We weld frames and trusses for steel fabricators, in their own halls, on contracts of a few months. I want us to build our own gantry welding robot system for that work: two robots that straddle the job and weld at the same time. If one breaks down, the other has to be able to finish the whole job. Plan on 20 systems a year. I'd like to stay under 300,000 euros each for parts and shop hours.

The work is up to 16 m long and 4 m wide, with seams between 0.8 and 1.6 m above the floor. It arrives tacked by others and can be 10 mm off, so the robots have to find their own seams and then keep the wire within 1 mm. Each arm needs at least 1.8 m of reach and 12 kg of payload at its tool flange, and should travel along the job at 0.5 m/s. We weld MIG at 500 A with 1.2 mm wire from our usual 250 kg drums, 520 mm across and 825 mm tall. The halls give us a bay 10 m wide, three-phase 380 V with a 63 A breaker for each robot, and a concrete floor that takes M16 anchors but can be 20 mm out of level. Expect grinding dust and spatter all day.

Everything goes there by truck, so no piece over 9 m long and no more than 22 t in all. Our own technicians do the repairs on site, so any motor or gearbox has to be replaceable with a catalogue item. And any emergency stop, wherever it's pressed, has to stop both robots.

**Design reasoning**

**What the job asks of the machine**

Two robots must work at once, and either must cover all 16 m alone. The arms must get down to 0.8 m, yet leave 1.6 m free when parked. The structure may use only part of the 1 mm allowed at the wire, because the arm and the seam finding need the rest.

**Two portals, not one with two arms**

One portal with two arms is cheaper, but a fault in its travel drive stops both. Arms on floor tracks beside the work reach 2 m and can't cross a 4 m frame. So two portals share one pair of tracks, each with one inverted six-axis arm on a cross slide.

The tracks are 21.02 m long. With the other portal parked at its own end, a portal travels 18.2 m between its switches. The cross slide runs 4.98 m between buffers. The track gauge is 7.2 m, and the outermost width, from the left deck to the stop button on the right cabinet, is 8.97 m. An 8.5 m gauge would no longer fit the bay.

**Height without a lifting column**

The beam's underside is at 3,240 mm, which puts the arm's shoulder at 2,762 mm. Stretched straight down, the torch's nozzle reaches 2,762 - 740 - 1,100 - 513 = 409 mm. Turned level, the nozzle lies 177 mm below the wrist centre and reaches 2,762 - 740 - 1,100 - 177 = 745 mm. The lowest seam needs 770 mm, as it can lie 10 mm low and the floor under it 20 mm. Legs 150 mm longer would stop a level nozzle at 895 mm. With the upper arm plumb and the forearm level, the lowest part is the elbow's gear housing, at 1,740 mm. The torch cleaner's bracket on the right leg starts 660 mm above the floor. From 810 mm, the cleaner would catch the parked arm's wrist once J2 has swung back 60° of its 100°. A lifting column would add an axis and more flex, and would help only with level torch positions below 0.75 m.

**A beam that stays straight**

The beam is a 550 x 500 box with a 12 mm wall. Slide and arm weigh about 400 kg. At mid-span they bend it FL³/48EI = 0.15 mm, and the tube's own weight adds 0.32 mm. A 300 mm square box of the same wall would sag 0.76 + 0.92 = 1.7 mm, more than the whole allowance.

Our saw takes 6 m, so the beam is three lengths, with an 8 mm diaphragm at each splice. Each cross rail is one 5,720 mm length that ends inside the splices.

**Tracks for trucks and bad floors**

Each track is three 7 m sections, dowelled and bolted together. A section has two 130 x 120 x 8 tubes tied by bent cross members. A 30 mm plate bed, 980 mm wide, would weigh 231 kg/m against 56 for the tubes. Over 42 m that adds 7.3 t and breaks the 22 t limit.

Each foot sits between two nuts on an M16 stud. It can rise 26 mm from its normal height and shift 10 mm either way. Only the strips under and beside rails and racks are ground, after each section is welded and straightened. That costs far less than machining whole beds. Bent 3 mm covers keep dust and spatter off the guides.

**Rolling guides that also hold down**

A portal weighs about 5.8 t, with its centre of mass some 2.0 m above the racks. Peak drive force tips it with 14 kN x 2.0 m = 28 kN m, while its weight holds it with 57 kN x 0.38 m = 22 kN m. Plain wheels would lift. Size 30 profile guides also take upward load. Each portal runs on 16 blocks, which carry 3.6 kN each on average.

**Driving both legs**

One drive at one leg would have to pull 5.8 kN, for 1 m/s², at 3.6 m from the middle. Over the 760 mm between shoes, that is 27 kN sideways. So each leg has its own 3 kW servo, 30:1 gearbox and pinion on a rack, and the controller keeps the two in step. Each gives 9.55 x 30 x 0.9 / 0.0477 = 5,400 N. At 0.5 m/s the motor turns at 3,000 rpm of its 4,500.

The cross slide needs about 400 N. It gets the same drive, because six identical units cost less to buy and stock than two kinds.

**An arm our technicians can repair**

A complete bought arm goes back to its maker for joint repairs. We build the arm round catalogue servos and reducers. Reach from the J1 axis to the wrist centre is 170 + 740 + 1,100 = 2,010 mm.

Load against rated torque, with 12 kg at the flange and link masses estimated:

- J1: 450 N m brings the stretched arm, about 138 kg m², to 190°/s in about a second.
- J2: about 775 of 1,000 N m.
- J3: about 290 of 402 N m.
- J4: about 25 of 54 N m.
- J5: 17.7 for the payload, 4.8 for the torch and about 2.5 for the wrist, so 25 of 28 N m.
- J6: 15 N m, enough for 12 kg at 100 mm off its axis.

J5 is the tight one. A payload centred 100 mm in front of the flange needs 29 N m by itself.

**Processes for 20 systems a year**

That is 40 arms, too few to pay for dies. Base and turret are sand-cast iron. Upper arm, elbow and forearm are sand-cast A356, which keeps weight off J2 and J3. The wrist is milled from 6061. The structure is S235: sawn sections, laser-cut and bent sheet, and plasma-cut plate. One deck serves both tracks, as it can be turned over.

**Wire, current and moving lines**

Each portal carries its own drum, 500 A welder, cooler and drives, so only supplies, signals and the welding current's return cross the floor. The load is 37 A for the welder, 16 for the drives and 1 each for the cooler and the 24 V supply: 55 of 63 A. Track chains are anchored at mid-stroke, so each needs about 10 m instead of 19.

Wire runs on rollers in a conduit with bends of about 155 mm radius or more. A push feeder on the leg moves it, so the arm's feeder only meters it. The torch cable, 28 mm thick, passes through the hollow J4 and J6. A 3D camera on each turret finds the seams.

All stop buttons, gates and light curtains report to one safety controller, which drops both portals' safety relays.

**Building and servicing it**

Anchor the floor plates, level and bolt the sections, then fit rails, racks and blocks. Covers and decks follow, then drives, legs and beam. Each arm is built upright, turned over and hung by four M16 screws. Rack drives leave through open slots in deck and upright, without lifting the portal. Pumps grease the travel blocks. Racks and cross guides are greased by hand, which saves lines through the chain but needs a schedule. The cross guides lie 3.2 m up, so that is done from a work platform, with both portals' main switches locked off.

**Check against the brief**

- Either robot covers 16 m: met, 18.2 m, once the faulty portal has been moved to its own end. If its travel drives are dead, they come out and the other portal pushes it there, buffer to buffer. For that the controller needs a towing mode, which has still to be written: while a technician holds the pendant's enabling switch, the portal creeps at 50 mm/s past the switches that keep the two apart.
- Work 4 m wide: met with the torch pointing down. At 0.8 m the arm then reaches 1.27 m to each side of its axis, so 1.5 m of the slide's 4.98 m would do. How low a level nozzle gets on the frame's outer sides depends on what the bellows leave. Between the torch cleaner and the left drive 5.5 m passes.
- Seams from 0.8 to 1.6 m: met with the torch pointing down, 0.41 m at the lowest, and 1.74 m free under the parked arm. Met with its nozzle level too, 0.75 m, but for what the bellows may cost at the frame's outer sides.
- Reach 1.8 m: met, 2.01 m.
- Payload 12 kg: met by calculation for a still arm with its centre at the flange, 25 of 28 N m at J5, not further out. What the torch cable's bending and the clamped J6 motor add must be worked out.
- 0.5 m/s: met, at 3,000 of 4,500 rpm.
- Finding seams 10 mm off: to be tested.
- Wire within 1 mm: to be tested. The beam uses about half.
- 500 A, 1.2 mm wire and 250 kg drums: met for the wire and for the drum, 520 x 825 mm. Power source and torch are bought for 500 A, but the duty cycle that they and the 20 mm welding leads stand at that current isn't shown and has to be settled with their makers.
- Bay 10 m wide: met, 8.97 m.
- 380 V, 63 A: met, 55 A without the motors' short peaks.
- Floor 20 mm out: met, 26 mm of adjustment.
- M16 anchors: each floor plate has holes for two; their load when a portal brakes or meets its end stops has to be worked out.
- Dust and spatter all day: missed at the cross guides and their rack, which are open. The track guides are covered; how well that keeps them clean is to be tested. The cross guides and their rack need bellows on both sides of the slide, and what these take of its 4.98 m stroke when folded has to be worked out.
- Longest piece 9 m: met, the beam at 7.82 m.
- 22 t: met by estimate, 19 t.
- Catalogue motors and gearboxes: missed at J6, whose frameless motor is glued into the wrist and has to be changed with it. Its stator and magnet ring must be clamped instead, so that a catalogue motor fits on site; what that adds to J5's 25 N m has to be worked out. The model below has neither the bellows nor the clamped J6 motor yet, and both hold up its release. Elsewhere to be confirmed with suppliers: the rack gearboxes need a long bearing neck, and the J4 reducer an extended hollow input.
- One stop halts both: provided for, to be tested.
- 300,000 euros: not costed; parts and shop hours have to be added up before release. The shared drives, the common deck, the ground strips and the lack of dies serve it.

One clearance stays open: the track chain's bend passes 3 mm beside the right-hand decks. The chain's sideways sway has to be worked out, and the trough moved outward if it is more. The post that tows the beam's chain is an open channel, soft in twist. How far the chain's pull twists it has to be calculated before release, and its stiffness has to be tested.

design.py (build123d, millimetres) builds the pieces and their assembly, and ends with product, the parts list, where each made piece names the folder of its shop programs. Part 1 of 7:

FILE: design.py
"""Twin-portal gantry welding system: two portals on one pair of floor tracks, each with a cross slide and an inverted six-axis arm."""

import functools
import math
from bisect import bisect
from collections import defaultdict, namedtuple
from itertools import accumulate

from build123d import *


# ---- Tracks. In a track's own frame +x points away from the other track.
GAUGE = 7200
SECTION_L, SECTIONS = 7000, 3
FOOT_PITCH, FEET = 910, 8
CAP_W, CAP_T, CAP_Z0, CAP_Z1 = 1050, 10, 30, 285
TRACK_L = SECTIONS * SECTION_L + 2 * CAP_T
TUBE_W, TUBE_H, TUBE_WALL, TUBE_R, TUBE_X, TUBE_Z = 130, 120, 8, 16, 355, 40
TUBE_TOP, TUBE_IN, TUBE_OUT = TUBE_Z + TUBE_H, TUBE_X - TUBE_W / 2, TUBE_X + TUBE_W / 2
JOINT_W, JOINT_T = 980, 15
TUBE_L = SECTION_L / 2 - JOINT_T  # two lengths a section, as the saw takes 6 m
SEAT_BAR, SEAT_W, SEAT_L, RACK_SEAT_XS, SHOULDER_BAR = 18, 50, SECTION_L / 2, (-440, -340), (10, 4)
SEAT_STOCK = 0.4
SEAT_T = SEAT_BAR - SEAT_STOCK
SEAT_TOP = TUBE_TOP + SEAT_T
MEMBER_T, MEMBER_TOP_W, MEMBER_LIP, MEMBER_SETBACK, MEMBER_END_Y = 6, 600, 70, 49, 3400  # cross members under the cover
JOINT_DOWEL = 12
PLATE_W, PLATE_L, PLATE_T, PLATE_X, ANCHOR_X, ANCHOR_Y = 200, 230, 20, 435, 485, 90
FOOT_W, FOOT_L, FOOT_T, FOOT_Z, FOOT_TOP, FOOT_TOE, JACK_X = 120, 95, 10, 38, 130, 25, 478
FOOT_SLOT, JACK_L, JACK_NUT = 20, 90, (34, 3, 16)  # sideways travel; the stud; its nuts' flange, flange height and height
COVER_W, COVER_LIP, COVER_T, COVER_TOP, COVER_SCREW_X, COVER_SCREW_Y, SEAM_SCREW_Y = 900, 35, 3, 290, 205, 2600, 18
END_COVER_L, MID_COVER_L, SEAM = 2450, 2100, 1  # three sheets a section, for the laser's table
END_BAR_L, END_BAR_T, END_BAR_H = 840, 30, 40
END_STOP_X0, END_STOP_X1, END_STOP_T = 455, 515, 30  # behind the caps
CAM_X, CAM_Z, CAM_T, CAM_H, CAM_L, CAM_PITCH = 430, 192, 12, 50, 350, 28
HOME_CAM_T, HOME_CAM_FOOT = 20, (60, 230, 100)  # its foot's start and end from the track's end, and its lower edge
APPROACH_GAP, APPROACH_CAM_H, APPROACH_SCREW_Y = 200, 33, 80  # the portals stop each other this far before their buffers meet
TROUGH_W, TROUGH_H, TROUGH_T, TROUGH_X, TROUGH_Z, TROUGH_L = 230, 80, 3, 670, 110, 2332
TROUGH_SCREW_X, TROUGH_SCREW_Y, TROUGH_ARM_W, TROUGH_ARM_T = 95, 700, 40, 20
CHAIN_W, CHAIN_H, CHAIN_R, CHAIN_SIDE, CHAIN_PITCH, CHAIN_STUB, CHAIN_ANCHOR = 150, 60, 185, 12, 77.5, 3, 70
CHAIN_LINKS, CHAIN_DRIVER, CHAIN_SCREW_X = {"Track": 120, "Beam": 35}, 40, 40  # each chain is anchored in the middle of its stroke
GUIDE_GAP, GUIDE_W, GUIDE_H = 160, 27, 95  # angles that keep the gliding upper run on the lower
FEED_SLOT, FEED_Y = (130, 240), 480  # where the lines rise into the middle trough
Case = namedtuple("Case", "length height depth drop")  # a box that hangs by two ears, its middle "drop" below them
JUNCTION, SAFETY_BOX, SAFETY_BOX_Y, CASE_Z, CASE_EAR = Case(500, 130, 110, 52), Case(280, 130, 110, 52), 480, 43, 24  # behind the middle trough

# ---- Size 30 profile guides and module 3 helical racks; under the covers
RAIL_W, RAIL_H, RAIL_X, RAIL_WAIST = 28, 26, 370, 3
RAIL_SCREW_PITCH, RAIL_END, RACK_SCREW_PITCH = 80, 30, 125
BLOCK_W, BLOCK_L, BLOCK_H, BLOCK_GAP, BLOCK_HOLES = 90, 97, 42, 6, (72, 52)
MODULE, HELIX, PINION_TEETH, BACKLASH = 3, 19.528, 30, 0.2
TOOTH_PITCH = 10
PINION_R = PINION_TEETH * TOOTH_PITCH / (2 * math.pi)
RACK_W, RACK_L, RACK_X, RACK_SCREW_X = 29, 1500, -446, 15
SPLINE, END_DISC_D, END_DISC_T = (35, 2, 16), 50, 6  # DIN 5480 W35 x 2 x 16
GEARBOX_D, GEARBOX_L, GEARBOX_PILOT, GEARBOX_PCD, GEARBOX_SHAFT, GEARBOX_RATIO = 120, 125, 80, 100, 40, 30
GEARBOX_NECK_D, GEARBOX_NECK_GAP = 76, 6  # the neck carries the output bearing down to the pinion
PLAY = 0.05  # running clearance inside bought units

# ---- Carriages and legs, in the track's frame
BLOCK_Y, BLOCK_PITCH = 380, 110  # two blocks a shoe
SHOE_X0, SHOE_X1, SHOE_W, SHOE_T, SHOE_BAR = 320, 530, 200, 28, 30  # under the cover
SHOE_Z = SEAT_TOP + BLOCK_H
POST_A, POST_L, POST_X, POST_BOLT_Y = 65, 200, 490, 40
BUFFER_D, BUFFER_L, BUFFER_STUD, BUFFER_RISE = 50, 100, 15, 17
BUMPER = BLOCK_Y + POST_L / 2 + BUFFER_L
DECK_W, DECK_L, DECK_T, DECK_Z = 1180, 1040, 30, 310
POST_H = DECK_Z - SHOE_Z - SHOE_T
DECK_TOP = DECK_Z + DECK_T
MOTOR_PLATE_W, MOTOR_PLATE_L, MOTOR_PLATE_T, MOTOR_PLATE_HOLES, DRIVE_SLOT, MESH_TRAVEL = 190, 240, 15, (140, 190), 130, 6
DRIVE_RISE = DECK_TOP + MOTOR_PLATE_T - SEAT_TOP
TOW_BRACKET_W, TOW_BRACKET_T, TOW_BRACKET_XS, TOW_BOLT_X = 70, 10, (490, 580, 730), 525  # foot, riser and tip
PUMP_AT, PUMP_D, PUMP_H, PUMP_HOLES = (485, -270), 90, 325, 110
LEG_A, LEG_WALL, LEG_R, LEG_SPLICE, PORT_D, PORT_Z = 550, 12, 40, 880, 200, 615
LEG_BASE_A, LEG_BASE_T, LEG_BOLT_OUT, LEG_BOLT_IN = 740, 20, 325, 110
LEG_Z = DECK_TOP + LEG_BASE_T
RIB_T, GUSSET_AT, GUSSET_W, GUSSET_H, GUSSET_NOSE = 12, 220, 80, 510, 50
RIB_W, RIB_H, RIB_TIP, SIDE_RIB_W = 90, 270, 12, 33
BEAM_Z, BEAM_H, FLANGE_T = 3240, 500, 30
LEG_TOP = BEAM_Z - 2 * FLANGE_T
FLANGE_X0, FLANGE_X1, FLANGE_W, FLANGE_BOLT_XS, FLANGE_BOLT_Y = -625, 310, 750, (-570, -390, -170, 60, 270), 330
HAUNCH_W, HAUNCH_H = 345, 470
CABLE_WAY, GROMMET_L, GROMMET_WALL = 50, 12, 3
CONDUIT_D, CONDUIT_R, CONDUIT_WAY, CONDUIT_X, CONDUIT_Z = 20, 160, 32, 110, 2070  # the wire's roller conduit, its least bend, and its way through the front leg
ASSIST, ASSIST_Z, ASSIST_OFF, ASSIST_HOLES = (160, 200, 200), 2450, 160, (190, 160)  # the push feeder behind the right leg
STOP_BOX, STOP_BOX_Z = Case(80, 80, 60, 0), 1400  # behind the left leg
LEG_WAYS = {"power": (0, 45), "hoses": (-65, 0), "crossing": (0, -45)}  # where the looms rise into the beam
SHELF_TOP, SHELF_T, SHELF_X1, SHELF_W, SHELF_RIB_Y, SHELF_RIB_H = 820, 20, 1160, 620, 180, 240
NECK_W, NECK_L = 400, 95
DRUM_D, DRUM_H, DRUM_Y, HOOD_D, HOOD_H = 520, 825, 800, 556, 295
DRUM_SHELF_TOP, DRUM_SHELF_T, DRUM_SHELF_W, DRUM_RIB_X, DRUM_RIB_H, TAB_W, TAB_H, TAB_T = 745, 15, 580, 170, 230, 80, 130, 8
TAB_FLARE, TAB_FLARE_L = 30, 45
CLEANER_Z0, CLEANER_Z1, CLEANER_W, CLEANER_T, CLEANER_TILT, CLEANER_ARM, CLEANER_AT = 660, 965, 160, 10, 17, 540, 340

# ---- Cabinet, from the middle of its floor
CAB_X, CAB_W, CAB_D, CAB_H, CAB_T, CAB_RETURN = 775, 750, 600, 1025, 3, 35
CAB_FLOOR_T, CAB_MID_Z, CAB_BOLTS = 6, 560, (680, 420)  # floor and shelf
LID_RISE, LID_SLOPE, LID_SKIRT, LID_T, LID_SCREW_Y = 62, 50, 24, 2, 200
VENT_X, VENT_Z, VENT_SLOT, VENT_PITCH, VENT_COUNT = 40, 400, (112, 9), (126, 22), (3, 22)
PANEL_X, PANEL_Z, PANEL_W, PANEL_H = 30, 905, 400, 160
DOOR_VENT_Z, DOOR_VENT_COUNT, RIVET_NUT_D, RIVET_NUT_L = 300, (5, 20), 7, 12
LAMP_AT, SOCKET_X, SOCKET_SIZE = (215, 685), PANEL_X + 115, (110, 90)
FIT_UP, BAFFLE_Y, BAFFLE_GAP, HOLD_DOWN_BAR = 1, 100, (3, 15), (640, 30, 12)  # play round floor and deck, and beside and over welder and cooler
HINGE_D, HINGE_L, HINGE_PIN, HINGE_OFF, HINGE_ZS, HANDLE_AT, HANDLE_L = 14, 40, (8, 25), (5, 8), (200, 800), (-290, 700), 120

# ---- Lines that share a way: diameter, place across and above the way's middle, and the same in the beam's chain
Lead = namedtuple("Lead", "d u v flat layer", defaults=(0, 0, 0))
POWER_LOOM = {"weld": Lead(20, -11, 0, -51), "arm power": Lead(14, 13.5, 0, -32), "arm signal": Lead(9, 3, 16.5, -5, -8), "cross": Lead(11, 3, -15.5, -17)}
HOSE_LOOM = {"flow": Lead(8, -10, 6, 6, -8), "back": Lead(8, -10, -6, 6, 8), "camera": Lead(6, 2, 12, -5, 8), "gas": Lead(8, 2, -10, 17, -8), "feeder": Lead(8, 11, 0, 17, 8), "cross limit": Lead(5, 0, 1, 27)}
CONDUIT_LANE = 47
LOOM_XS = {"power": 0, "hoses": 50}
FLOOR_LINES = {"mains": Lead(22, -100), "return": Lead(20, -72), "network": Lead(7, -50), "safety": Lead(8, -50, 16), "gas in": Lead(8, -35), "push feeder": Lead(6, -35, -16), "right limit": Lead(5, -35, 16),
               "right approach": Lead(5, -50, -16), "left approach": Lead(5, 87, -15),
               "right": Lead(11, 78), "left": Lead(11, 95), "right pump": Lead(5, 78, 15), "left pump": Lead(5, 78, -15), "left limit": Lead(5, 95, -15), "left stop": Lead(5, 109, -13), "cleaner": Lead(6, 95, 15),
               "earth": Lead(7, 111), **POWER_LOOM, **{name: line._replace(u=LOOM_XS["hoses"] + line.u) for name, line in HOSE_LOOM.items()}}
TORCH_LINES = {"weld": Lead(20, 0, 10), "feeder": Lead(8, 0, -6), "flow": Lead(8, -9, -11), "back": Lead(8, 9, -11), "gas": Lead(8, 0, -17)}
TORCH_CABLE_D = 28  # the current runs in a braid inside the water's return

# ---- Circuit boards
RELAY_BOARD, RELAY_BOARD_AT, BATTERY_BOARD, AXIS_BATTERY_AT, BOARD_T, BOARD_EDGE, STANDOFF_H = (160, 100), (230, -150), (100, 50), (-10, 188), 1.6, 5, 12
RELAY_PLUGS = {"supply": (-64, 41), **{name: (22 * k - 58, -38) for k, name in enumerate(("controller", "safety", "logic", "fan", "coil", "pumps"))}}  # first pins
BATTERY_PLUGS, CELL_Y, CELL_PEGS = [(12 * k - 31, -16) for k in range(6)], 10, (23.25, 6)  # Keystone 2460 holder for an AA cell

# ---- Beam and cross slide, in the portal's frame
PORTAL_Y = {"front": 13055, "rear": 19405}
SLIDE_X = {"front": 2360, "rear": 2440}
BEAM_MID_L, BEAM_END_L, BEAM_PLATE_T, DIAPHRAGM_T = 5940, 915, 10, 8  # three lengths, as the saw takes 6 m
HAND_HOLE_D, HAND_COVER_D, HAND_COVER_T, HAND_COVER_PCD = 300, 360, 3, 330
BEAM_RIB_XS, BEAM_RIB_H = (-500, -280, -60, 160), 375
CROSS_RAIL_L, CROSS_RAIL_Y, CROSS_SEAT_BAR, CROSS_RACKS, CROSS_RACK_Z = 5720, 170, 12, 4, 3325  # behind the beam
STOP_X, STOP_T, STOP_W, STOP_H, STOP_BUFFER_Z = 2930, 30, 80, 85, 3173
CROSS_SWITCH_AT, CROSS_CAM_L, CROSS_CAM_LEAD, SWITCH_GAP = (-240, 90), 120, 10, 2  # the cams trip the switch just before the buffers touch
SLIDE_X0, SLIDE_X1, SLIDE_Y0, SLIDE_Y1, SLIDE_PLATE_T, SLIDE_BLOCK_XS = -305, 375, -260, 500, 25, (-190, 260)  # under the beam
SLIDE_NOSE_L, SLIDE_NOSE_W = 60, 220  # it meets the buffer; beside it the upper arm swings up
CROSS_SEAT_T, SLIDE_T = CROSS_SEAT_BAR - SEAT_STOCK, SLIDE_PLATE_T - SEAT_STOCK
SLIDE_TOP = BEAM_Z - CROSS_SEAT_T - BLOCK_H
CROSS_DRIVE_X, UPRIGHT_X0, UPRIGHT_X1, UPRIGHT_TOP = 20, -130, 420, 3490  # behind the beam
UPRIGHT_Y = LEG_A / 2 + SEAT_T + DRIVE_RISE - MOTOR_PLATE_T
TOW_X, TOW_W, TOW_D, TOW_T, TOW_Z0, TOW_LIP, TOW_NOSE, TOW_BOLTS, TOW_PLATE_T, TOW_LOOP_R = 360, 160, 80, 3, 3320, 70, 130, (100, 100), 6, 70
TRAY_H, TRAY_L, TRAY_SCREW_X, TRAY_HOLE_X, TRAY_ANCHOR_X, LOOM_SPREAD = 110, 1972, 750, 900, 410, 38
TRAY_FLOOR = BEAM_Z + BEAM_H + TROUGH_T
TOW_Z1 = TRAY_FLOOR + 2 * CHAIN_R + TOW_PLATE_T + TOW_T

# ---- Arm, standing upright in its own frame: +x forward, the upper arm on the -y side
SHOULDER_X, SHOULDER_Z, UPPER_ARM_L, ELBOW_RISE, FOREARM_L, WRIST_L = 170, 400, 740, 200, 1082, 150
WRIST_BEND = 27
SPANS = {1: (-135, 135), 2: (-100, 157), 3: (-90, 80), 4: (-155, 155), 5: (-137 - WRIST_BEND, 134 - WRIST_BEND), 6: (-220, 220)}
Stop = namedtuple("Stop", "pin_r t middle")  # the pin's distance from the axis; the segment's thickness, and its middle on the reducer's case
HARD_STOPS, OVERRUN = {1: Stop(116.5, 25, 195), 2: Stop(100, 25, 180), 3: Stop(75.5, 20, 90)}, 3  # degrees past each limit
StopPin = namedtuple("StopPin", "m thread d height key")  # its thread and that thread's length; its jacket; its hexagon socket
STOP_PINS = {1: StopPin(12, 15, 20, 19, 8), 2: StopPin(20, 30, 26, 19, 12), 3: StopPin(16, 18, 22, 16, 10)}  # each bears its drive's peak torque
J1_STOP_Z, J1_STOP_BOSS, J3_STOP_PAD_D = 175, (107, 26), 30  # the boss's inner edge and width
PORT_M, PORT_DEPTH, PORT_BORE, J1_PORT_Z, J2_PORT_Y, J3_PORT_Y, J4_PORT_R = 10, 10, 7, 263, -35, -45, 42  # grease ports, M10 x 1
ZERO_MARK, MARK_EDGE = (3, 3), 8  # a dimple each side of a joint; in line, they restore an encoder's turn count
STOCK, LEAD, SLIP = 3, 0.8, 0.04  # machining stock, lead-in chamfer, clearance of a spigot
FOOT_A, FOOT_H, FOOT_BOLTS, FOOT_DOWEL_X, FOOT_DOWEL_Y = 294, 25, 250, 133, 92
BASE_R0, BASE_R1, BASE_H, BASE_ROOM_R, BASE_DECK_Z0, SPOT_FACE = 144, 138, 227, 128, 120, 2
CONNECTOR_AT, CONNECTOR_SIZE, GLAND_AT, GLAND_SIZE, BATTERY_BOARD_AT = (20, 118), (95, 42), (-48, 118), (36, 50), (0, 62)
BOX_X, BOX_W, BOX_H, BASE_WALL = -280, 200, 175, 14
LID_PLATE, LID_PLATE_T, LID_PLATE_Z, LID_SCREWS, LID_WINDOW = (176, 150), 5, 88, (156, 130), (132, 112)
TURRET_Z, TURRET_R, TURRET_TOP, GEAR_ROOM_D, GEAR_ROOM_Z, LUG_X, LUG_R, LUG_Z = 230, 139, 295, 146, 274, -145, 58, 264
NECK_ROWS = [(s, back, front, outer, inner, n, 0) for s, back, front, outer, inner, n in
             ((245, 44, 126, -44, 16, 3), (285, 38, 160, -70, 22, 3), (320, 46, 196, -78, 23, 3.5), (360, 55, 225, -78, 22, 3.5), (400, 62, 235, -76, 21, 3.5))]
NECK_ROOM_ROWS = [(262, 45, 90, -40, 12, 3, -14), (290, 52, 104, -52, 10, 3, -14), (322, 62, 92, -48, 6, 3, -14)]
J1_OFFSET, J1_ANGLE, J1_PINION_R, J1_GEAR_W = 88, 180, 20, 18
SHOULDER_R, SHOULDER_Y0, SHOULDER_Y1 = 116, -85, 25
ARM_Y, ARM_PARTING, ARM_FLOOR, ARM_WALL, ARM_HOLLOW, ARM_PORTS, ARM_PORT_D = -145, -170, -176, 9, (130, 640), [(-35, 240), (-25, 560)], 49
HUB_R, HUB_Y, TIP_R, TIP_Y = 118, -245, 82, -230
Pear = namedtuple("Pear", "lean length big small")  # a hub's hollow, at its floor
HUB_PEAR, TIP_PEAR, PEAR_FLARE = Pear(-10, 115, HUB_R - 32, 48), Pear(190, 70, TIP_R - 26, 34), 7
ARM_ROWS = [(s, back, front, outer, ARM_Y - 4, (5, n), ARM_PARTING) for s, back, front, outer, n in
            ((20, -102, 98, -240, 4), (130, -108, 68, -241, 4), (260, -118, 42, -239, 3.5), (420, -112, 34, -235, 3.5), (580, -90, 42, -230, 3.5), (730, -70, 64, -226, 4))]
ELBOW_R, ELBOW_Y0, ELBOW_Y1, ELBOW_WEB, FEEDER_PAD_Z = 84, -98, 20, 18, 86
ELBOW_ROWS = [(x, -top, -bottom, outer, ELBOW_WEB - 1, 3, 0) for x, bottom, top, outer in ((30, -72, 70, -30), (100, -34, 82, -28), (150, 8, 94, -26), (190, 42, 111, -26), (240, 88, 140, -26), (282, 122, 160, -22))]
BARREL_R, BARREL_X0, BARREL_X1, BARREL_ROOM_X, BARREL_RECESS_D, LOBE_R = 82, 190, 300, 240, 148, 44
J4_MODULE, J4_WHEEL_TEETH, J4_PINION_TEETH, J4_GEAR_W, J4_GEAR_X, J4_BACKLASH, GEAR_COVER_T = 1.5, 65, 23, 14, 197, 0.1, 8
J4_HUB, CIRCLIP = (26, 8), (52, 62, 2)  # the pinion's hub, and the wheel's DIN 471 ring
J4_OFFSET = J4_MODULE * (J4_WHEEL_TEETH + J4_PINION_TEETH) / 2
FEEDER_X0, FEEDER_X1, FEEDER_W, FEEDER_H, FEEDER_PLATE_T, FEEDER_PLATE_X1 = -210, -15, 130, 150, 10, 100
FOREARM_X0, FOREARM_FLANGE_D, FOREARM_FLANGE_L, FOREARM_X1, FORK_X = 302, 152, 20, 860, 665
FOREARM_ROWS = [(316, -63, 63, -63, 63, 2, 0), (450, -62, 62, -62, 62, 2, 0), (580, -62, 62, -61, 61, 2.4, 0), (690, -65, 65, -59, 59, 5, 0), (870, -62, 62, -58, 58, 5, 0)]
FOREARM_ROOM_ROWS = [(262, -46, 46, -46, 46, 2, 0), (310, -47, 47, -47, 47, 2, 0), (380, -52, 52, -52, 52, 2, 0), (450, -54, 54, -54, 54, 2, 0), (580, -54, 54, -50, 50, 2.3, 0), (690, -56, 56, -41, 41, 4, 0), (905, -53, 53, -40, 40, 4, 0)]
CHEEK_Y, CHEEK_T, CHEEK_X, CHEEK_R0, CHEEK_R1, CHEEK_EDGE, CHEEK_COVER_T = 52, 32, 735, 66, 56, 4, 2
POCKET_R0, POCKET_R1, BELT_FLOOR, CABLE_FLOOR, J5_MOTOR_X, J5_WINDOW, WRIST_CABLE_D = 22, 47, 5, 12, 800, 46, 20
TENSION_PLATE, TENSION_T, TENSION_SCREW_X, TENSION_TRAVEL = (84, 44), 5, 33, 5
PULLEY_D, PULLEY_W, PULLEY_Y, BELT_W, BELT_T = 23, 12, -68, 9, 1.5  # HTD 3M, 25 teeth, belt 639 long
WRIST_W, WRIST_R, WRIST_X, WRIST_GAP, WRIST_WALL_X, WRIST_EDGE = 96, 48, 98, 56, 45, 3
EAR_D, JOURNAL_BORE, JOURNAL_HEAD, JOURNAL_BEARING, PRESS = 22, 15, 28, (25, 37, 7), 0.02
STATOR_D, STATOR_BORE, ENCODER_X, BRAKE_X, COLLAR_X, STATOR_X, STATOR_X1, ROTOR_X1 = 76, 58, 55, 62, 74, 76, 94, 107
HOLLOW_D, J4_HOLLOW_D, ROTOR_BEARING, ROTOR_COLLAR, ROTOR_RING_D = 41, 43, (45, 58, 7), 49, 53
J1_LINER, J4_LINER, J6_LINER, LINER_GRIP, LINER_RIM = (60, 65), (38, 41), (36, 39), 0.1, (62, 3)  # bore and outside
J1_SEAL, MOTOR_SEAL = (85, 10), (1.5, 2.2, 1.15)  # lip seal 65 x 85 x 10; O-ring cord, and its recess round a motor's pilot
NECK_D, NECK_STRAIGHT, NECK_R, NECK_BEND, NECK_END, NOZZLE_L, SENSOR_D, SENSOR_L = 24, 150, 200, 30, 55, 75, 64, 115
SCAN_AT, SCAN_POST_D, SCAN_POST_L, SCAN_RISE, SCAN_BRACKET_W, SCAN_BRACKET_T, SCAN_SIZE = (25, 116), 25, 440, 145, 60, 6, (300, 80, 80)

# Servo motors with the standard flanges: frame
Servo = namedtuple("Servo", "frame pilot pcd screw flange shaft shaft_l length watts torque rpm grams")
SERVO_130 = Servo(130, 110, 145, 8, 12, 22, 55, 200, 3000, 9.55, 4500, 11300)
SERVO_100 = Servo(100, 95, 115, 8, 10, 19, 40, 200, 1500, 4.8, 4500, 6400)
SERVO_80 = Servo(80, 70, 90, 6, 8, 19, 35, 160, 1200, 3.8, 5000, 4100)
SERVO_60 = Servo(60, 50, 70, 5, 7, 14, 30, 130, 400, 1.27, 6000, 1700)
SERVO_40 = Servo(40, 30, 46, 3, 5, 8, 25, 100, 150, 0.48, 6000, 700)

# Reducers: the case's flange and spigot, then the inner member with its boss and tapped holes, then the input's hub
# "first" is the angle of the first case screw; at J1 two of them straddle the pinion's pocket.
Reducer = namedtuple("Reducer", "d flange spigot spigot_l body pcd count first screw height out boss out_pcd out_count out_screw bore hub ratio grams")
J1_REDUCER = Reducer(250, 25, 200, 20, 210, 232, 12, 15, 10, 80, 190, 90, 150, 9, 12, 70, 84, 36.75, 19500)
J2_REDUCER = Reducer(208, 25, 160, 25, 170, 190, 12, 0, 8, SHOULDER_Y0 - ARM_Y, 150, 60, 120, 9, 10, 0, 34, 141, 13000)
J3_REDUCER = Reducer(159, 20, 118, 20, 126, 143, 12, 0, 6, ELBOW_Y0 - ARM_Y, 108, 40, 84, 6, 10, 0, 30, 141, 6300)
J4_REDUCER = Reducer(142, 10, 108, 8, 114, 130, 8, 22.5, 5, 40, 96, 68, 84, 8, 5, 58, 55, 30, 3000)
J6_REDUCER = Reducer(93, 8, STATOR_D, 3, 78, 85, 8, 22.5, 3, WRIST_L - WRIST_X, 70, 0, 56, 8, 4, HOLLOW_D, 52, 30, 1300)
REDUCERS = {1: J1_REDUCER, 2: J2_REDUCER, 3: J3_REDUCER}
J6_TORQUE, TOOL_PIN = 0.7, (4, 22.5)  # the frameless motor's N m; the tool flange's dowel and its angle
J5_D, J5_FLANGE, J5_SPIGOT, J5_PCD, J5_OUT, J5_OUT_PCD, J5_RATIO = 90, 6, 70, 80, 58, 48, 80

# ISO metric threads: pitch, clearance hole, socket head diameter, key
Thread = namedtuple("Thread", "pitch clear head key")
ISO = {3: Thread(0.5, 3.4, 5.5, 2.5), 4: Thread(0.7, 4.5, 7, 3), 5: Thread(0.8, 5.5, 8.5, 4), 6: Thread(1, 6.6, 10, 5), 8: Thread(1.25, 9, 13, 6),
       10: Thread(1.5, 11, 16, 8), 12: Thread(1.75, 13.5, 18, 10), 16: Thread(2, 17.5, 24, 14), 20: Thread(2.5, 22, 30, 17)}
BUTTON_HEAD = {3: (5.7, 1.65, 2), 4: (7.6, 2.2, 2.5), 5: (9.5, 2.75, 3), 6: (10.5, 3.3, 4), 8: (14, 4.4, 5)}
HEX_HEAD = {16: (24, 10), 20: (30, 12.5)}
NUTS, WASHERS = {6: (10, 5.2), 16: (24, 14.8)}, {4: (4.3, 9, 0.8), 10: (10.5, 20, 2), 12: (13, 24, 2.5)}
SET_SCREW, SHAFT_PLAY = 4, 0.02
KEYS = {8: (3, 1.2), 14: (5, 2), 19: (6, 2.5), 22: (6, 2.5), 55: (6, 2.5)}  # shaft, then width and height over it; DIN 6885 but for the hollow 55
KEY_PLAY = 0.3
DOWEL_FLOAT = 2
BEND_R = {2: 2, 3: 3, 6: 8, 8: 10, 10: 12, LEG_WALL: LEG_R - LEG_WALL}  # inside radius for each sheet thickness
EDGE_BREAK = 0.3  # on the open cut edges of pieces too large to tumble; with edge=0 their functions give them as cut


# ================================================================ Features
WAYS = {"+X": Vector(1, 0, 0), "-X": Vector(-1, 0, 0), "+Y": Vector(0, 1, 0), "-Y": Vector(0, -1, 0), "+Z": Vector(0, 0, 1), "-Z": Vector(0, 0, -1)}
ON_FLOOR = (Align.CENTER, Align.CENTER, Align.MIN)
MIDDLE = (0, 0)
CUT = Mode.SUBTRACT
DRILL_POINT = math.tan(math.radians(31))

# A hole enters the face that looks toward "side" at "level"; (a, b) are the other two coordinates in the order x, y, z.
Bore = namedtuple("Bore", "side level at d depth kind fine", defaults=(0,))
# A round face or seat is milled from "depth" above its floor; "lead" is the chamfer at its mouth.
Seat = namedtuple("Seat", "side floor at d depth lead", defaults=(0,))
# A flat is milled right across, or as a window if it has a corner radius.
Flat = namedtuple("Flat", "side floor at size depth corner", defaults=(0,))
Slot = namedtuple("Slot", "side floor at d depth toward")


def point(side, level, at):
    a, b = at
    return Vector(*{"X": (level, a, b), "Y": (a, level, b), "Z": (a, b, level)}[side[-1]])


def facing(side, level, at=MIDDLE):
    return Plane(point(side, level, at), x_dir=WAYS["+Y" if side[-1] == "X" else "+X"], z_dir=WAYS[side])


def outward(side, level, by):
    return level + by if side[0] == "+" else level - by


def polar(r, angle, at=MIDDLE):
    return (at[0] + r * math.cos(math.radians(angle)), at[1] + r * math.sin(math.radians(angle)))


def ring(count, pcd, start=0, at=MIDDLE):
    return [polar(pcd / 2, start + 360 * k / count, at) for k in range(count)]


def corners(w, h, at=MIDDLE):
    return [(at[0] + i * w / 2, at[1] + j * h / 2) for i in (-1, 1) for j in (-1, 1)]


def row(count, pitch):
    return [(k - (count - 1) / 2) * pitch for k in range(count)]


def bores(kind, side, level, spots, d, depth):
    return [Bore(side, level, at, d, depth, kind) for at in spots]


def tapped(side, level, spots, m, depth):
    return bores("tap", side, level, spots, m, depth)


def tapped_through(side, level, spots, m, t):
    return bores("tap", side, level, spots, m, t + 2.5 * ISO[m].pitch)


def clear(side, level, spots, m, t):
    return bores("drill", side, level, spots, ISO[m].clear, t + 1)


def pitch_of(hole):
    return hole.fine or ISO[hole.d].pitch


def drilled(hole):
    """The drill's diameter, and how deep its full diameter goes."""
    if hole.kind == "tap":
        return round((hole.d - pitch_of(hole)) * 20) / 20, hole.depth + 2 * pitch_of(hole)
    return (hole.d - 0.25, hole.depth + 1) if hole.kind == "ream" else (hole.d, hole.depth)


def drill(holes):
    """Drilled, tapped, reamed and flat-bottomed ("sink") holes. Threads stand at their major diameter."""
    tools = []
    for h in holes:
        d, end = drilled(h)
        below = [(d / 2, -h.depth), (d / 2, -end)] if d < h.d else []
        outline = [(0, 0), (h.d / 2, 0), (h.d / 2, -h.depth), *below, (0, -end - (d / 2 * DRILL_POINT if h.kind != "sink" else 0))]
        section = Face(Wire.make_polygon([(x, 0, z) for x, z in outline]))
        tools.append(Solid.revolve(section, 360, Axis.Z).moved(facing(h.side, h.level, h.at).location))
    add(tools, mode=CUT)


def prism(axis, start, end, outline, mode=Mode.ADD):
    """An outline drawn across the axis, extruded from start to end."""
    face = Face(Wire.make_polygon([point(axis, start, at) for at in outline]))
    extrude(face, end - start, dir=WAYS["+" + axis], mode=mode)


def block(xs, ys, zs, mode=Mode.ADD):
    with Locations((sum(xs) / 2, sum(ys) / 2, sum(zs) / 2)):
        Box(*(abs(b - a) for a, b in (xs, ys, zs)), mode=mode)


def turn(axis, profile, at=MIDDLE, mode=Mode.ADD):
    """A profile of (radius, place along the axis), revolved about an axis through at."""
    face = Face(Wire.make_polygon([point(axis, s, (at[0] + r, at[1])) for r, s in profile]))
    revolve(face, Axis(point(axis, 0, at), WAYS["+" + axis]), mode=mode)


def disc(axis, start, end, d, at=MIDDLE, bore=0, mode=Mode.ADD):
    turn(axis, [(bore / 2, start), (d / 2, start), (d / 2, end), (bore / 2, end)], at, mode)


def cone(axis, steps, at=MIDDLE, mode=Mode.ADD):
    """A solid of revolution through (radius, place) steps."""
    turn(axis, [(0, steps[0][1]), *steps, (0, steps[-1][1])], at, mode)


def key(shaft, start, end):
    width, height = KEYS[shaft]
    block((shaft / 2 - height, shaft / 2 + height), (SLIP / 2 - width / 2, width / 2 - SLIP / 2), (start, end))


def keyed_bore(shaft, start, end, tight=0, lead=0):
    width, height = KEYS[shaft]
    r = (shaft - tight) / 2
    cone("Z", [(r + lead, start), (r, start + lead), (r, end - lead), (r + lead, end)] if lead else [(r, start), (r, end)], mode=CUT)
    block((0, shaft / 2 + height + KEY_PLAY), (-width / 2, width / 2), (start, end), CUT)


def set_screw_hole(shaft, hub, z):
    """A quarter turn from the keyway."""
    return tapped("+Y", hub / 2, [(0, z)], SET_SCREW, (hub - shaft) / 2 + 1.8)


def slot_face(cut, inset=0):
    middle, other = (point(cut.side, cut.floor, at) for at in (cut.at, cut.toward))
    with BuildSketch(Plane(middle, x_dir=other - middle, z_dir=WAYS[cut.side])) as oblong:
        SlotCenterToCenter(DOWEL_FLOAT, cut.d - 2 * inset)
    return oblong.sketch


def machine(cuts):
    """Milled seats, each with its lead-in chamfer, dowel slots and flats."""
    for c in cuts:
        top = outward(c.side, c.floor, c.depth)
        if isinstance(c, Seat):
            mouth = [(c.d / 2, outward(c.side, top, -c.lead)), (c.d / 2 + c.lead, top)] if c.lead else [(c.d / 2, top)]
            cone(c.side[-1], [(c.d / 2, c.floor), *mouth], c.at, CUT)
        elif isinstance(c, Slot):
            extrude(slot_face(c), c.depth, mode=CUT)
        else:
            with BuildSketch(facing(c.side, c.floor, c.at)) as flat:
                RectangleRounded(*c.size, c.corner) if c.corner else Rectangle(*c.size)
            extrude(flat.sketch, c.depth, mode=CUT)


def pear(plane, a, ra, b, rb):
    """The face round two circles and their tangents; both centres lie on the plane's x axis, a before b."""
    lean = math.degrees(math.acos((ra - rb) / (b - a)))
    p, q = polar(ra, lean, (a, 0)), polar(rb, lean, (b, 0))
    with BuildSketch(plane) as outline:
        with BuildLine():
            ThreePointArc(p, (a - ra, 0), (p[0], -p[1]))
            Line((p[0], -p[1]), (q[0], -q[1]))
            ThreePointArc((q[0], -q[1]), (b + rb, 0), q)
            Line(q, p)
        make_face()
    return outline.sketch


def bend_axis(root, angle, t):
    return Axis(root.origin + root.z_dir * (t + BEND_R[t] if angle > 0 else -BEND_R[t]), root.x_dir * math.copysign(1, angle))


def past_bend(root, angle, t):
    """The plane of a flange's underside. root lies on the sheet's underside: x along the bend, y off the edge."""
    axis = bend_axis(root, angle, t)
    spun = lambda v: v.rotate(Axis((0, 0, 0), axis.direction), abs(angle))
    return Plane(axis.position + spun(root.origin - axis.position), x_dir=root.x_dir, z_dir=spun(root.z_dir))


def flange(root, width, angle, t, length, outline=None):
    """A bend and the flange after it, plain or of the given outline. Returns the root for a further bend at its far edge."""
    edge = Face(Wire.make_polygon([root.from_local_coords(p) for p in ((-width / 2, 0, 0), (width / 2, 0, 0), (width / 2, 0, t), (-width / 2, 0, t))]))
    revolve(edge, bend_axis(root, angle, t), abs(angle))
    plane = past_bend(root, angle, t)
    outline = outline or [(-width / 2, 0), (width / 2, 0), (width / 2, length), (-width / 2, length)]
    extrude(Face(Wire.make_polygon([plane.from_local_coords(p) for p in outline])), t, dir=plane.z_dir)
    return Plane(plane.origin + plane.y_dir * length, x_dir=plane.x_dir, z_dir=plane.z_dir)


def channel(width, height, length, t):
    """A bent channel along y: its web lies on z = 0 and its flanges stand up."""
    corner = t + BEND_R[t]
    Box(width - 2 * corner, length, t, align=ON_FLOOR)
    for side in (-1, 1):
        flange(Plane((side * (width / 2 - corner), 0, 0), x_dir=(0, -side, 0), z_dir=(0, 0, 1)), length, 90, t, height - corner)


def break_edges(part, t, size):
    """Chamfers both sides of a sheet's cut faces, which are narrower than its others."""
    if size:
        narrow = {f: 2 * f.area / sum(e.length for e in f.edges()) < t for f in part.faces()}
        cut, sides = ({e for f in narrow if narrow[f] == is_cut for e in f.edges()} for is_cut in (True, False))
        chamfer([e for e in part.edges() if e in cut and e in sides], size)


def hollow_section(axis, w, h, wall, r, start, end):
    with BuildSketch(facing("+" + axis, start)) as section:
        RectangleRounded(w, h, r)
        RectangleRounded(w - 2 * wall, h - 2 * wall, r - wall, mode=CUT)
    extrude(section.sketch, end - start)


def involute_gear(module, teeth, backlash, helix=0):
    """The face of a hobbed gear with a gap on +x: involute flanks that run into the trochoid of the hob's corner."""
    across = module / math.cos(math.radians(helix))
    slope = math.tan(math.radians(20)) / math.cos(math.radians(helix))
    r = across * teeth / 2
    base, root, tip, half = r * math.cos(math.atan(slope)), r - 1.25 * module, r + module, math.pi * across / 4 + backlash / 2

    def gap(radius):
        roll, reach = math.sqrt(max(radius**2 / base**2 - 1, 0)), math.sqrt(radius**2 - root**2)
        flank = half / r + roll - math.atan(roll) - slope + math.atan(slope)
        fillet = (half - 1.25 * module * slope) / r + abs(math.atan2(reach, root) - reach / r)
        return math.degrees(flank if radius > base and reach > 1.25 * module / slope else fillet)

    radii = [root + (tip - root) * f for f in (0, 0.03, 0.1, 0.2, 0.35, 0.55, 0.78, 1)]
    edges = []
    for k in range(teeth):
        a, b = 360 * k / teeth, 360 * (k + 1) / teeth
        rise, fall = [polar(q, a + gap(q)) for q in radii], [polar(q, b - gap(q)) for q in reversed(radii)]
        edges += [Edge.make_three_point_arc(polar(root, a - gap(root)), polar(root, a), rise[0]), Edge.make_spline([Vector(p) for p in rise]),
                  Edge.make_three_point_arc(rise[-1], polar(tip, (a + b) / 2), fall[0]), Edge.make_spline([Vector(p) for p in fall])]
    return Face(Wire(edges))


def section(x, y0, y1, z0, z1, n, mid, slope):
    """A link's outline across X: y0 to y1 wide at height mid, z0 to z1 high; n is 2 for an ellipse, 6 for nearly square. Both halves lean in by the draft."""
    y, half, edges = (y0 + y1) / 2, (y1 - y0) / 2, []
    for high, power in zip((z1 - mid, z0 - mid), n):
        lean = min(slope * abs(high), 0.6 * half)
        turns = [k * math.pi / 400 for k in range(401)]
        rise = [abs(math.sin(t)) ** (2 / power) if 0 < k < 400 else 0 for k, t in enumerate(turns)]
        fine = [Vector(x, y + (half - lean * r) * math.copysign(abs(math.cos(t)) ** (2 / power), math.cos(t)), mid + high * r) for t, r in zip(turns, rise)]
        run = [0, *accumulate((b - a).length for a, b in zip(fine, fine[1:]))]
        spots = [(bisect(run, s := run[-1] * k / 12) - 1, s) for k in range(1, 12)]
        points = [fine[0], *(fine[i] + (fine[i + 1] - fine[i]) * ((s - run[i]) / (run[i + 1] - run[i])) for i, s in spots), fine[-1]]
        ways = [Vector(0, -lean, way * high).normalized() * (run[-1] / 12) for way in (1, -1)]
        edges.append(Edge.make_spline(points, ways, parameters=list(range(13)), scale=False))
    return Wire(edges)


def link_body(rows, at, wall=0, span=None, stations=12, draft=2.5):
    """A smooth solid lofted through rows (x, y0, y1, z0, z1, n, mid); with a wall, the room inside it over the span."""
    flat = [(*r[:5], *(r[5] if isinstance(r[5], tuple) else (r[5], r[5])), r[6]) for r in rows]
    rates = [[(v - u) / (b[0] - a[0]) for u, v in zip(a, b)] for a, b in zip(flat, flat[1:])]
    slopes = [rates[0], *([2 * p * q / (p + q) if p * q > 0 else 0 for p, q in zip(a, b)] for a, b in zip(rates, rates[1:])), rates[-1]]
    start, end = span or (rows[0][0], rows[-1][0])
    wires = []
    for i in range(stations):
        x = start + (end - start) * i / (stations - 1)
        k = min(max(bisect([r[0] for r in flat], x) - 1, 0), len(flat) - 2)
        h = flat[k + 1][0] - flat[k][0]
        t = min(max((x - flat[k][0]) / h, 0), 1)
        r = [(1 + 2 * t) * (1 - t) ** 2 * a + t * (1 - t) ** 2 * h * p + t * t * (3 - 2 * t) * b + t * t * (t - 1) * h * q for a, b, p, q in zip(flat[k], flat[k + 1], slopes[k], slopes[k + 1])]
        wires.append(at * section(x, r[1] + wall, r[2] - wall, r[3] + wall, r[4] - wall, r[5:7], r[7], math.tan(math.radians(draft))))
    return Solid.make_loft(wires)


# ================================================================ Tracks
FOOT_YS = row(FEET, FOOT_PITCH)
SEAM_Y = MID_COVER_L / 2
MEMBER_YS = sorted({j * y for j in (-1, 1) for y in (0, SEAM_Y, (SEAM_Y + COVER_SCREW_Y) / 2, COVER_SCREW_Y, MEMBER_END_Y)})
END_COVER_Y = (SECTION_L - END_COVER_L) / 2
END_COVER_ROWS, MID_COVER_ROWS = (SEAM_Y + SEAM_SCREW_Y, COVER_SCREW_Y), (SEAM_SCREW_Y - SEAM_Y, 0, SEAM_Y - SEAM_SCREW_Y)
HALF_RAIL_SCREW_YS = [RAIL_END + y for y in range(0, int(SEAT_L / 2) - RAIL_END, RAIL_SCREW_PITCH)]  # from a rail joint, which lies in the middle of a seat
RAIL_SEAT_YS = [j * y for j in (-1, 1) for y in HALF_RAIL_SCREW_YS]
RAIL_SCREW_YS, CROSS_RAIL_SCREW_YS = row(len(RAIL_SEAT_YS), RAIL_SCREW_PITCH), row(math.ceil(CROSS_RAIL_L / RAIL_SCREW_PITCH), RAIL_SCREW_PITCH)
RACK_SCREW_YS, RACK_SEAT_YS = row(RACK_L // RACK_SCREW_PITCH, RACK_SCREW_PITCH), row(int(SEAT_L) // RACK_SCREW_PITCH, RACK_SCREW_PITCH)
RACK_BACK = RACK_W - MODULE
JOINT_BOLTS, JOINT_DOWELS = corners(910, 56, (0, TUBE_Z + TUBE_H / 2)), [(x, TUBE_Z + TUBE_H / 2) for x in row(2, 910)]
CAP_SCREWS = [*corners(750, 90, (0, TUBE_Z + TUBE_H / 2)), (0, 62)]
END_BAR_SCREWS = [(-385, 260), (385, 260)]
CAM_SCREWS = [(CAM_X, CAM_Z + z) for z in row(2, CAM_PITCH)]
COVER_Z = COVER_TOP - COVER_T
TROUGH_SCREWS, ANCHOR_SCREWS = corners(2 * TROUGH_SCREW_X, 2 * TROUGH_SCREW_Y), corners(2 * CHAIN_SCREW_X, 2 * TROUGH_SCREW_Y)
CHAIN_SCREWS = [(x, 0) for x in row(2, 2 * CHAIN_SCREW_X)]
CHAIN_TOP = TROUGH_Z + TROUGH_T + 2 * CHAIN_R


def ears(case, at=MIDDLE):
    return [(at[0] + x, at[1]) for x in row(2, case.length + CASE_EAR)]


def chain_end(where):
    """How far from its anchor's middle the upper run ends, with the chain run out to the near end of its stroke."""
    return CHAIN_ANCHOR / 2 + (CHAIN_LINKS[where] - CHAIN_STUB) * CHAIN_PITCH


BOX_SCREWS = ears(JUNCTION, (0, CASE_Z)) + ears(SAFETY_BOX, (SAFETY_BOX_Y, CASE_Z))
RAIL_SEAT_CUTS = [Flat("+Z", SEAT_T, (RAIL_X, 0), (SEAT_W + 10, SEAT_L), SEAT_STOCK)]
TRACK_SHOULDERS = [(RACK_X + RACK_BACK, -1), (-RAIL_X - RAIL_W / 2, 1)]  # their faces, and the way that they look
RACK_SEAT_CUTS = [Flat("+Z", SEAT_T, (x + i * SEAT_W / 2, 0), (SEAT_W, SEAT_L), SEAT_STOCK) for x, i in TRACK_SHOULDERS]
RAIL_SEAT_HOLES = tapped_through("+Z", SEAT_T, [(RAIL_X, y) for y in RAIL_SEAT_YS], 8, SEAT_T)
RACK_SEAT_HOLES = tapped_through("+Z", SEAT_T, [(-RAIL_X, y) for y in RAIL_SEAT_YS] + [(RACK_X + RACK_SCREW_X, y) for y in RACK_SEAT_YS], 8, SEAT_T)
SECTION_FLANGE_HOLES = tapped_through("-Y", 0, CAP_SCREWS, 8, JOINT_T) + clear("-Y", 0, JOINT_BOLTS, 16, JOINT_T) + bores("ream", "-Y", 0, JOINT_DOWELS, JOINT_DOWEL, JOINT_T + 2)
CROSS_MEMBER_HOLES = tapped_through("+Z", COVER_Z, [(x, y) for x in row(2, 2 * COVER_SCREW_X) for y in row(3, SEAM_SCREW_Y)], 6, MEMBER_T)
FLOOR_PLATE_HOLES = tapped_through("+Z", PLATE_T, [(JACK_X, 0)], 16, PLATE_T) + clear("+Z", PLATE_T, [(ANCHOR_X, -ANCHOR_Y), (ANCHOR_X, ANCHOR_Y)], 16, PLATE_T)
END_BAR_HOLES = tapped("-Y", 0, END_BAR_SCREWS, 8, 16)
LIMIT_CAM_HOLES = tapped("-Y", 0, CAM_SCREWS, 6, 14) + tapped("+Y", CAM_L, CAM_SCREWS, 6, 14)
END_CAP_HOLES = clear("-Y", 0, CAP_SCREWS + END_BAR_SCREWS, 8, CAP_T)
CAM_CAP_HOLES = END_CAP_HOLES + clear("-Y", 0, CAM_SCREWS, 6, CAP_T)
TROUGH_ARM_HOLES = tapped_through("+Z", TROUGH_Z, [(TROUGH_X + x, 0) for x, y in TROUGH_SCREWS + ANCHOR_SCREWS if y > 0], 6, TROUGH_ARM_T)


def make_bed_tube():
    with BuildPart() as part:
        hollow_section("Y", TUBE_W, TUBE_H, TUBE_WALL, TUBE_R, -TUBE_L / 2, TUBE_L / 2)
    return part.part


def make_rail_seat():
    with BuildPart() as part:
        block((RAIL_X - SEAT_W / 2, RAIL_X + SEAT_W / 2), (-SEAT_L / 2, SEAT_L / 2), (0, SEAT_BAR))
        machine(RAIL_SEAT_CUTS)
        drill(RAIL_SEAT_HOLES)
    return part.part


def make_rack_seat():
    """Carries the master rail and the rack. The other rail is set parallel to it from the carriage."""
    with BuildPart() as part:
        block(RACK_SEAT_XS, (-SEAT_L / 2, SEAT_L / 2), (0, SEAT_BAR))
        machine(RACK_SEAT_CUTS)
        drill(RACK_SEAT_HOLES)
    return part.part


def shoulder(length):
    """A master rail or a rack is pushed against its ground face, x = 0; it is welded along its back."""
    with BuildPart() as part:
        block((SEAT_STOCK - SHOULDER_BAR[0], 0), (-length / 2, length / 2), (0, SHOULDER_BAR[1]))
    return part.part


def make_track_shoulder():
    return shoulder(SEAT_L)


def make_cross_shoulder():
    return shoulder(CROSS_RAIL_L)


def make_section_flange():
    with BuildPart() as part:
        block((-JOINT_W / 2, JOINT_W / 2), (0, JOINT_T), (TUBE_Z, TUBE_TOP))
        drill(SECTION_FLANGE_HOLES)
    return part.part


def make_cross_member(edge=EDGE_BREAK):
    """Ties the two tubes together; its lip carries the cover."""
    low, top = TUBE_Z + TUBE_R, COVER_Z - MEMBER_T - BEND_R[MEMBER_T]
    half = [(TUBE_IN, low), (TUBE_IN, SEAT_TOP), (MEMBER_TOP_W / 2, SEAT_TOP + 10), (MEMBER_TOP_W / 2, top)]
    with BuildPart() as part:
        prism("Y", -MEMBER_SETBACK, MEMBER_T - MEMBER_SETBACK, half + [(-x, z) for x, z in reversed(half)])
        flange(Plane((0, -MEMBER_SETBACK, top), x_dir=(-1, 0, 0), z_dir=(0, 1, 0)), MEMBER_TOP_W, 90, MEMBER_T, MEMBER_LIP)
        break_edges(part, MEMBER_T, edge)
        drill(CROSS_MEMBER_HOLES)
    return part.part


def make_foot_bracket():
    """Two nuts on a stud level it, and its slot lines the track up."""
    corner = FOOT_T + BEND_R[FOOT_T]
    rise = FOOT_TOP - FOOT_Z - corner
    with BuildPart() as part:
        block((TUBE_OUT, TUBE_OUT + FOOT_L), (corner - FOOT_W / 2, FOOT_W / 2 - corner), (FOOT_Z, FOOT_Z + FOOT_T))
        for side in (-1, 1):
            root = Plane((TUBE_OUT + FOOT_L / 2, side * (FOOT_W / 2 - corner), FOOT_Z), x_dir=(side, 0, 0), z_dir=(0, 0, 1))
            gusset = [(-FOOT_L / 2, 0), (FOOT_L / 2, 0), (FOOT_L / 2, FOOT_TOE), (RIB_TIP - FOOT_L / 2, rise), (-FOOT_L / 2, rise)]
            flange(root, FOOT_L, 90, FOOT_T, rise, [(side * x, y) for x, y in gusset])
        with BuildSketch(Plane((JACK_X, 0, FOOT_Z))):
            SlotCenterToCenter(FOOT_SLOT, ISO[16].clear)
        extrude(amount=FOOT_T, mode=CUT)
    return part.part


def make_floor_plate():
    """Two holes take the foundation's M16 anchors."""
    with BuildPart() as part:
        with BuildSketch(Plane((PLATE_X, 0, 0))):
            RectangleRounded(PLATE_W, PLATE_L, 10)
        extrude(amount=PLATE_T)
        drill(FLOOR_PLATE_HOLES)
    return part.part

def track_cover(length, rows, edge):
    with BuildPart() as part:
        channel(COVER_W, COVER_LIP, length - SEAM, COVER_T)
        break_edges(part, COVER_T, edge)
        drill(clear("-Z", 0, [(x, y) for x in row(2, 2 * COVER_SCREW_X) for y in rows], 6, COVER_T))
    return part.part


def make_end_cover(edge=EDGE_BREAK):
    return track_cover(END_COVER_L, [y - END_COVER_Y for y in END_COVER_ROWS], edge)


def make_middle_cover(edge=EDGE_BREAK):
    return track_cover(MID_COVER_L, MID_COVER_ROWS, edge)


def end_cap(holes, edge):
    with BuildPart() as part:
        block((-CAP_W / 2, CAP_W / 2), (0, CAP_T), (CAP_Z0, CAP_Z1))
        fillet(part.edges().filter_by(Axis.Y), 3)
        break_edges(part, CAP_T, edge)
        drill(holes)
    return part.part


def make_end_cap(edge=EDGE_BREAK):
    return end_cap(END_CAP_HOLES, edge)


def make_cam_cap(edge=EDGE_BREAK):
    """The left track's caps also carry the limit cams."""
    return end_cap(CAM_CAP_HOLES, edge)


def make_end_bar():
    with BuildPart() as part:
        block((-END_BAR_L / 2, END_BAR_L / 2), (0, END_BAR_T), (COVER_Z - END_BAR_H, COVER_Z))
        drill(END_BAR_HOLES)
    return part.part


def make_end_stop():
    """Welded to tube and flange, it takes a carriage's buffer"""
    low, high = TUBE_Z + TUBE_R, TUBE_TOP - TUBE_R
    with BuildPart() as part:
        prism("Y", -END_STOP_T / 2, END_STOP_T / 2, [(TUBE_OUT, low), (END_STOP_X1, low), (END_STOP_X1, CAP_Z1), (END_STOP_X0, CAP_Z1), (END_STOP_X0, high), (TUBE_OUT, high)])
    return part.part


def make_limit_cam():
    with BuildPart() as part:
        block((CAM_X - CAM_T / 2, CAM_X + CAM_T / 2), (0, CAM_L), (CAM_Z - CAM_H / 2, CAM_Z + CAM_H / 2))
        drill(LIMIT_CAM_HOLES)
    return part.part


def make_home_cam():
    """Welded to the right track's tube, level with the left track's limit cam: the two square a portal"""
    (start, end, low), top = HOME_CAM_FOOT, CAM_Z + CAM_H / 2
    with BuildPart() as part:
        prism("X", -HOME_CAM_T / 2, HOME_CAM_T / 2, [(start, low), (end, low), (end, TUBE_TOP), (CAM_L, CAM_Z), (CAM_L, top), (start, top)])
    return part.part


def make_trough_arm():
    with BuildPart() as part:
        block((TUBE_OUT, TROUGH_X + TROUGH_W / 2), (-TROUGH_ARM_W / 2, TROUGH_ARM_W / 2), (TROUGH_Z - TROUGH_ARM_T, TROUGH_Z))
        drill(TROUGH_ARM_HOLES)
    return part.part


def make_trough(edge=EDGE_BREAK):
    with BuildPart() as part:
        channel(TROUGH_W, TROUGH_H, TROUGH_L, TROUGH_T)
        break_edges(part, TROUGH_T, edge)
        drill(clear("-Z", 0, TROUGH_SCREWS, 6, TROUGH_T))
    return part.part


def make_feed_trough(edge=EDGE_BREAK):
    """The middle one: it carries both chains' anchors, the junction box and the safety controller"""
    with BuildPart() as part:
        channel(TROUGH_W, TROUGH_H, TROUGH_L, TROUGH_T)
        with BuildSketch():
            with Locations((0, -FEED_Y), (0, FEED_Y)):
                RectangleRounded(*FEED_SLOT, 15)
        extrude(amount=TROUGH_T, mode=CUT)
        break_edges(part, TROUGH_T, edge)
        drill(clear("-Z", 0, TROUGH_SCREWS + ANCHOR_SCREWS, 6, TROUGH_T) + bores("drill", "+X", TROUGH_W / 2, BOX_SCREWS, RIVET_NUT_D, TROUGH_T + 1))
    return part.part


def make_chain_guide(edge=EDGE_BREAK):
    corner = TROUGH_T + BEND_R[TROUGH_T]
    with BuildPart() as part:
        block((GUIDE_GAP / 2 + corner, GUIDE_GAP / 2 + GUIDE_W), (-TROUGH_L / 2, TROUGH_L / 2), (0, TROUGH_T))
        flange(Plane((GUIDE_GAP / 2 + corner, 0, 0), x_dir=(0, 1, 0), z_dir=(0, 0, 1)), TROUGH_L, 90, TROUGH_T, GUIDE_H - corner)
        break_edges(part, TROUGH_T, edge)
        drill(clear("-Z", 0, [at for at in TROUGH_SCREWS if at[0] > 0], 6, TROUGH_T))
    return part.part


# ================================================================ Carriages and legs
BLOCK_SCREWS = corners(*BLOCK_HOLES)
SHOE_SCREWS = [(RAIL_X + x, c + y) for c in row(2, BLOCK_PITCH) for x, y in BLOCK_SCREWS]
APPROACH_SCREWS = [(CAM_X, y) for y in row(2, 2 * APPROACH_SCREW_Y)]
END_MARGIN = CAP_T + JOINT_T + END_STOP_T + BUMPER  # from a track's end to a carriage whose buffers touch the stops
DRIVER_Y = TRACK_L / 2 - TROUGH_SCREW_Y - chain_end("Track") - END_MARGIN + CHAIN_DRIVER / 2
TOW_BRACKET_BOLTS = [(TOW_BOLT_X, y) for y in row(2, TOW_BRACKET_W / 2)]
ASSIST_SCREWS, STOP_BOX_SCREWS = corners(*ASSIST_HOLES, (CONDUIT_X, ASSIST_Z - LEG_SPLICE)), ears(STOP_BOX, (0, STOP_BOX_Z - LEG_SPLICE))
POST_BOLTS = [(POST_X, -POST_BOLT_Y), (POST_X, POST_BOLT_Y)]
DECK_BOLTS = [(i * x, j * BLOCK_Y + y) for i in (-1, 1) for j in (-1, 1) for x, y in POST_BOLTS]
LEG_BOLT_ROW = [(LEG_BOLT_OUT, y) for y in (-LEG_BOLT_IN, LEG_BOLT_IN, LEG_BOLT_OUT)]
LEG_BOLTS = [at for x, y in LEG_BOLT_ROW for at in ((x, y), (-y, x), (-x, -y), (y, -x))]
FLANGE_BOLTS = [(x, j * FLANGE_BOLT_Y) for x in FLANGE_BOLT_XS for j in (-1, 1)]
PINION_X = RACK_X - PINION_R
PUMP_SCREWS = [(PUMP_AT[0] + x, PUMP_AT[1]) for x in row(2, PUMP_HOLES)]
DECK_CABLE_AT = (540, 0)
GEARBOX_SCREWS = ring(4, GEARBOX_PCD, 45)
CAB_SCREWS = corners(*CAB_BOLTS)
CAB_CABLE_AT, CAB_CABLE_SLOT = (-40, 258), (250, 60)
CLEANER_ROOT = Plane((-LEG_A / 2, 0, CLEANER_Z1), x_dir=(0, -1, 0), z_dir=(-1, 0, 0))
CLEANER_SLOPE = past_bend(CLEANER_ROOT, 90 - CLEANER_TILT, CLEANER_T)
CLEANER_FRAME = Plane(CLEANER_SLOPE.origin + CLEANER_SLOPE.y_dir * CLEANER_AT, x_dir=CLEANER_SLOPE.y_dir, z_dir=-CLEANER_SLOPE.z_dir)
CLEANER_SCREWS = corners(80, 116, (125, 0))
CLEANER_HOLES = tapped_through("+Z", 0, CLEANER_SCREWS, 8, CLEANER_T)

SHOE_CUTS = [Flat("-Z", 0, ((SHOE_X0 + SHOE_X1) / 2, 0), (SHOE_X1 - SHOE_X0, SHOE_W), SHOE_BAR - SHOE_T)]
SHOE_HOLES = clear("+Z", SHOE_T, SHOE_SCREWS, 10, SHOE_T) + clear("+Z", SHOE_T, APPROACH_SCREWS, 6, SHOE_T) + [Bore("+Z", SHOE_T, (CAM_X, 0), 12, SHOE_T + 2.5, "tap", fine=1)]
SHOE_POST_CUTS = [Flat("+Z", POST_H, MIDDLE, (POST_A, POST_L), POST_A - POST_H)]
APPROACH_CAM_HOLES = tapped("+Z", 0, APPROACH_SCREWS, 6, 14)
TOW_BRACKET_HOLES = tapped_through("+Z", CHAIN_TOP + TOW_BRACKET_T, [(TROUGH_X + x, y) for x, y in CHAIN_SCREWS], 6, TOW_BRACKET_T)
SHOE_POST_HOLES = tapped("+Z", POST_H, [(0, y) for _, y in POST_BOLTS], 16, 30) + tapped("+Y", POST_L / 2, [(0, BUFFER_RISE)], 10, BUFFER_STUD + 3)
DECK_HOLES = (clear("+Z", DECK_T, DECK_BOLTS, 16, DECK_T) + tapped_through("+Z", DECK_T, LEG_BOLTS, 20, DECK_T)
              + tapped_through("+Z", DECK_T, corners(*MOTOR_PLATE_HOLES, (PINION_X, 0)), 12, DECK_T) + tapped_through("+Z", DECK_T, PUMP_SCREWS, 8, DECK_T)
              + tapped_through("+Z", DECK_T, [(x, j * DRIVER_Y + y) for j in (-1, 1) for x, y in TOW_BRACKET_BOLTS], 10, DECK_T))
MOTOR_PLATE_SEATS = [Seat("+Z", -MOTOR_PLATE_T - 1, MIDDLE, GEARBOX_PILOT, MOTOR_PLATE_T + 1, LEAD)]
MOTOR_PLATE_SLOTS = [Flat("+Z", -MOTOR_PLATE_T - 1, at, (ISO[12].clear + MESH_TRAVEL, ISO[12].clear), MOTOR_PLATE_T + 1, 6) for at in corners(*MOTOR_PLATE_HOLES)]
MOTOR_PLATE_BORES = clear("+Z", 0, GEARBOX_SCREWS, 10, MOTOR_PLATE_T)
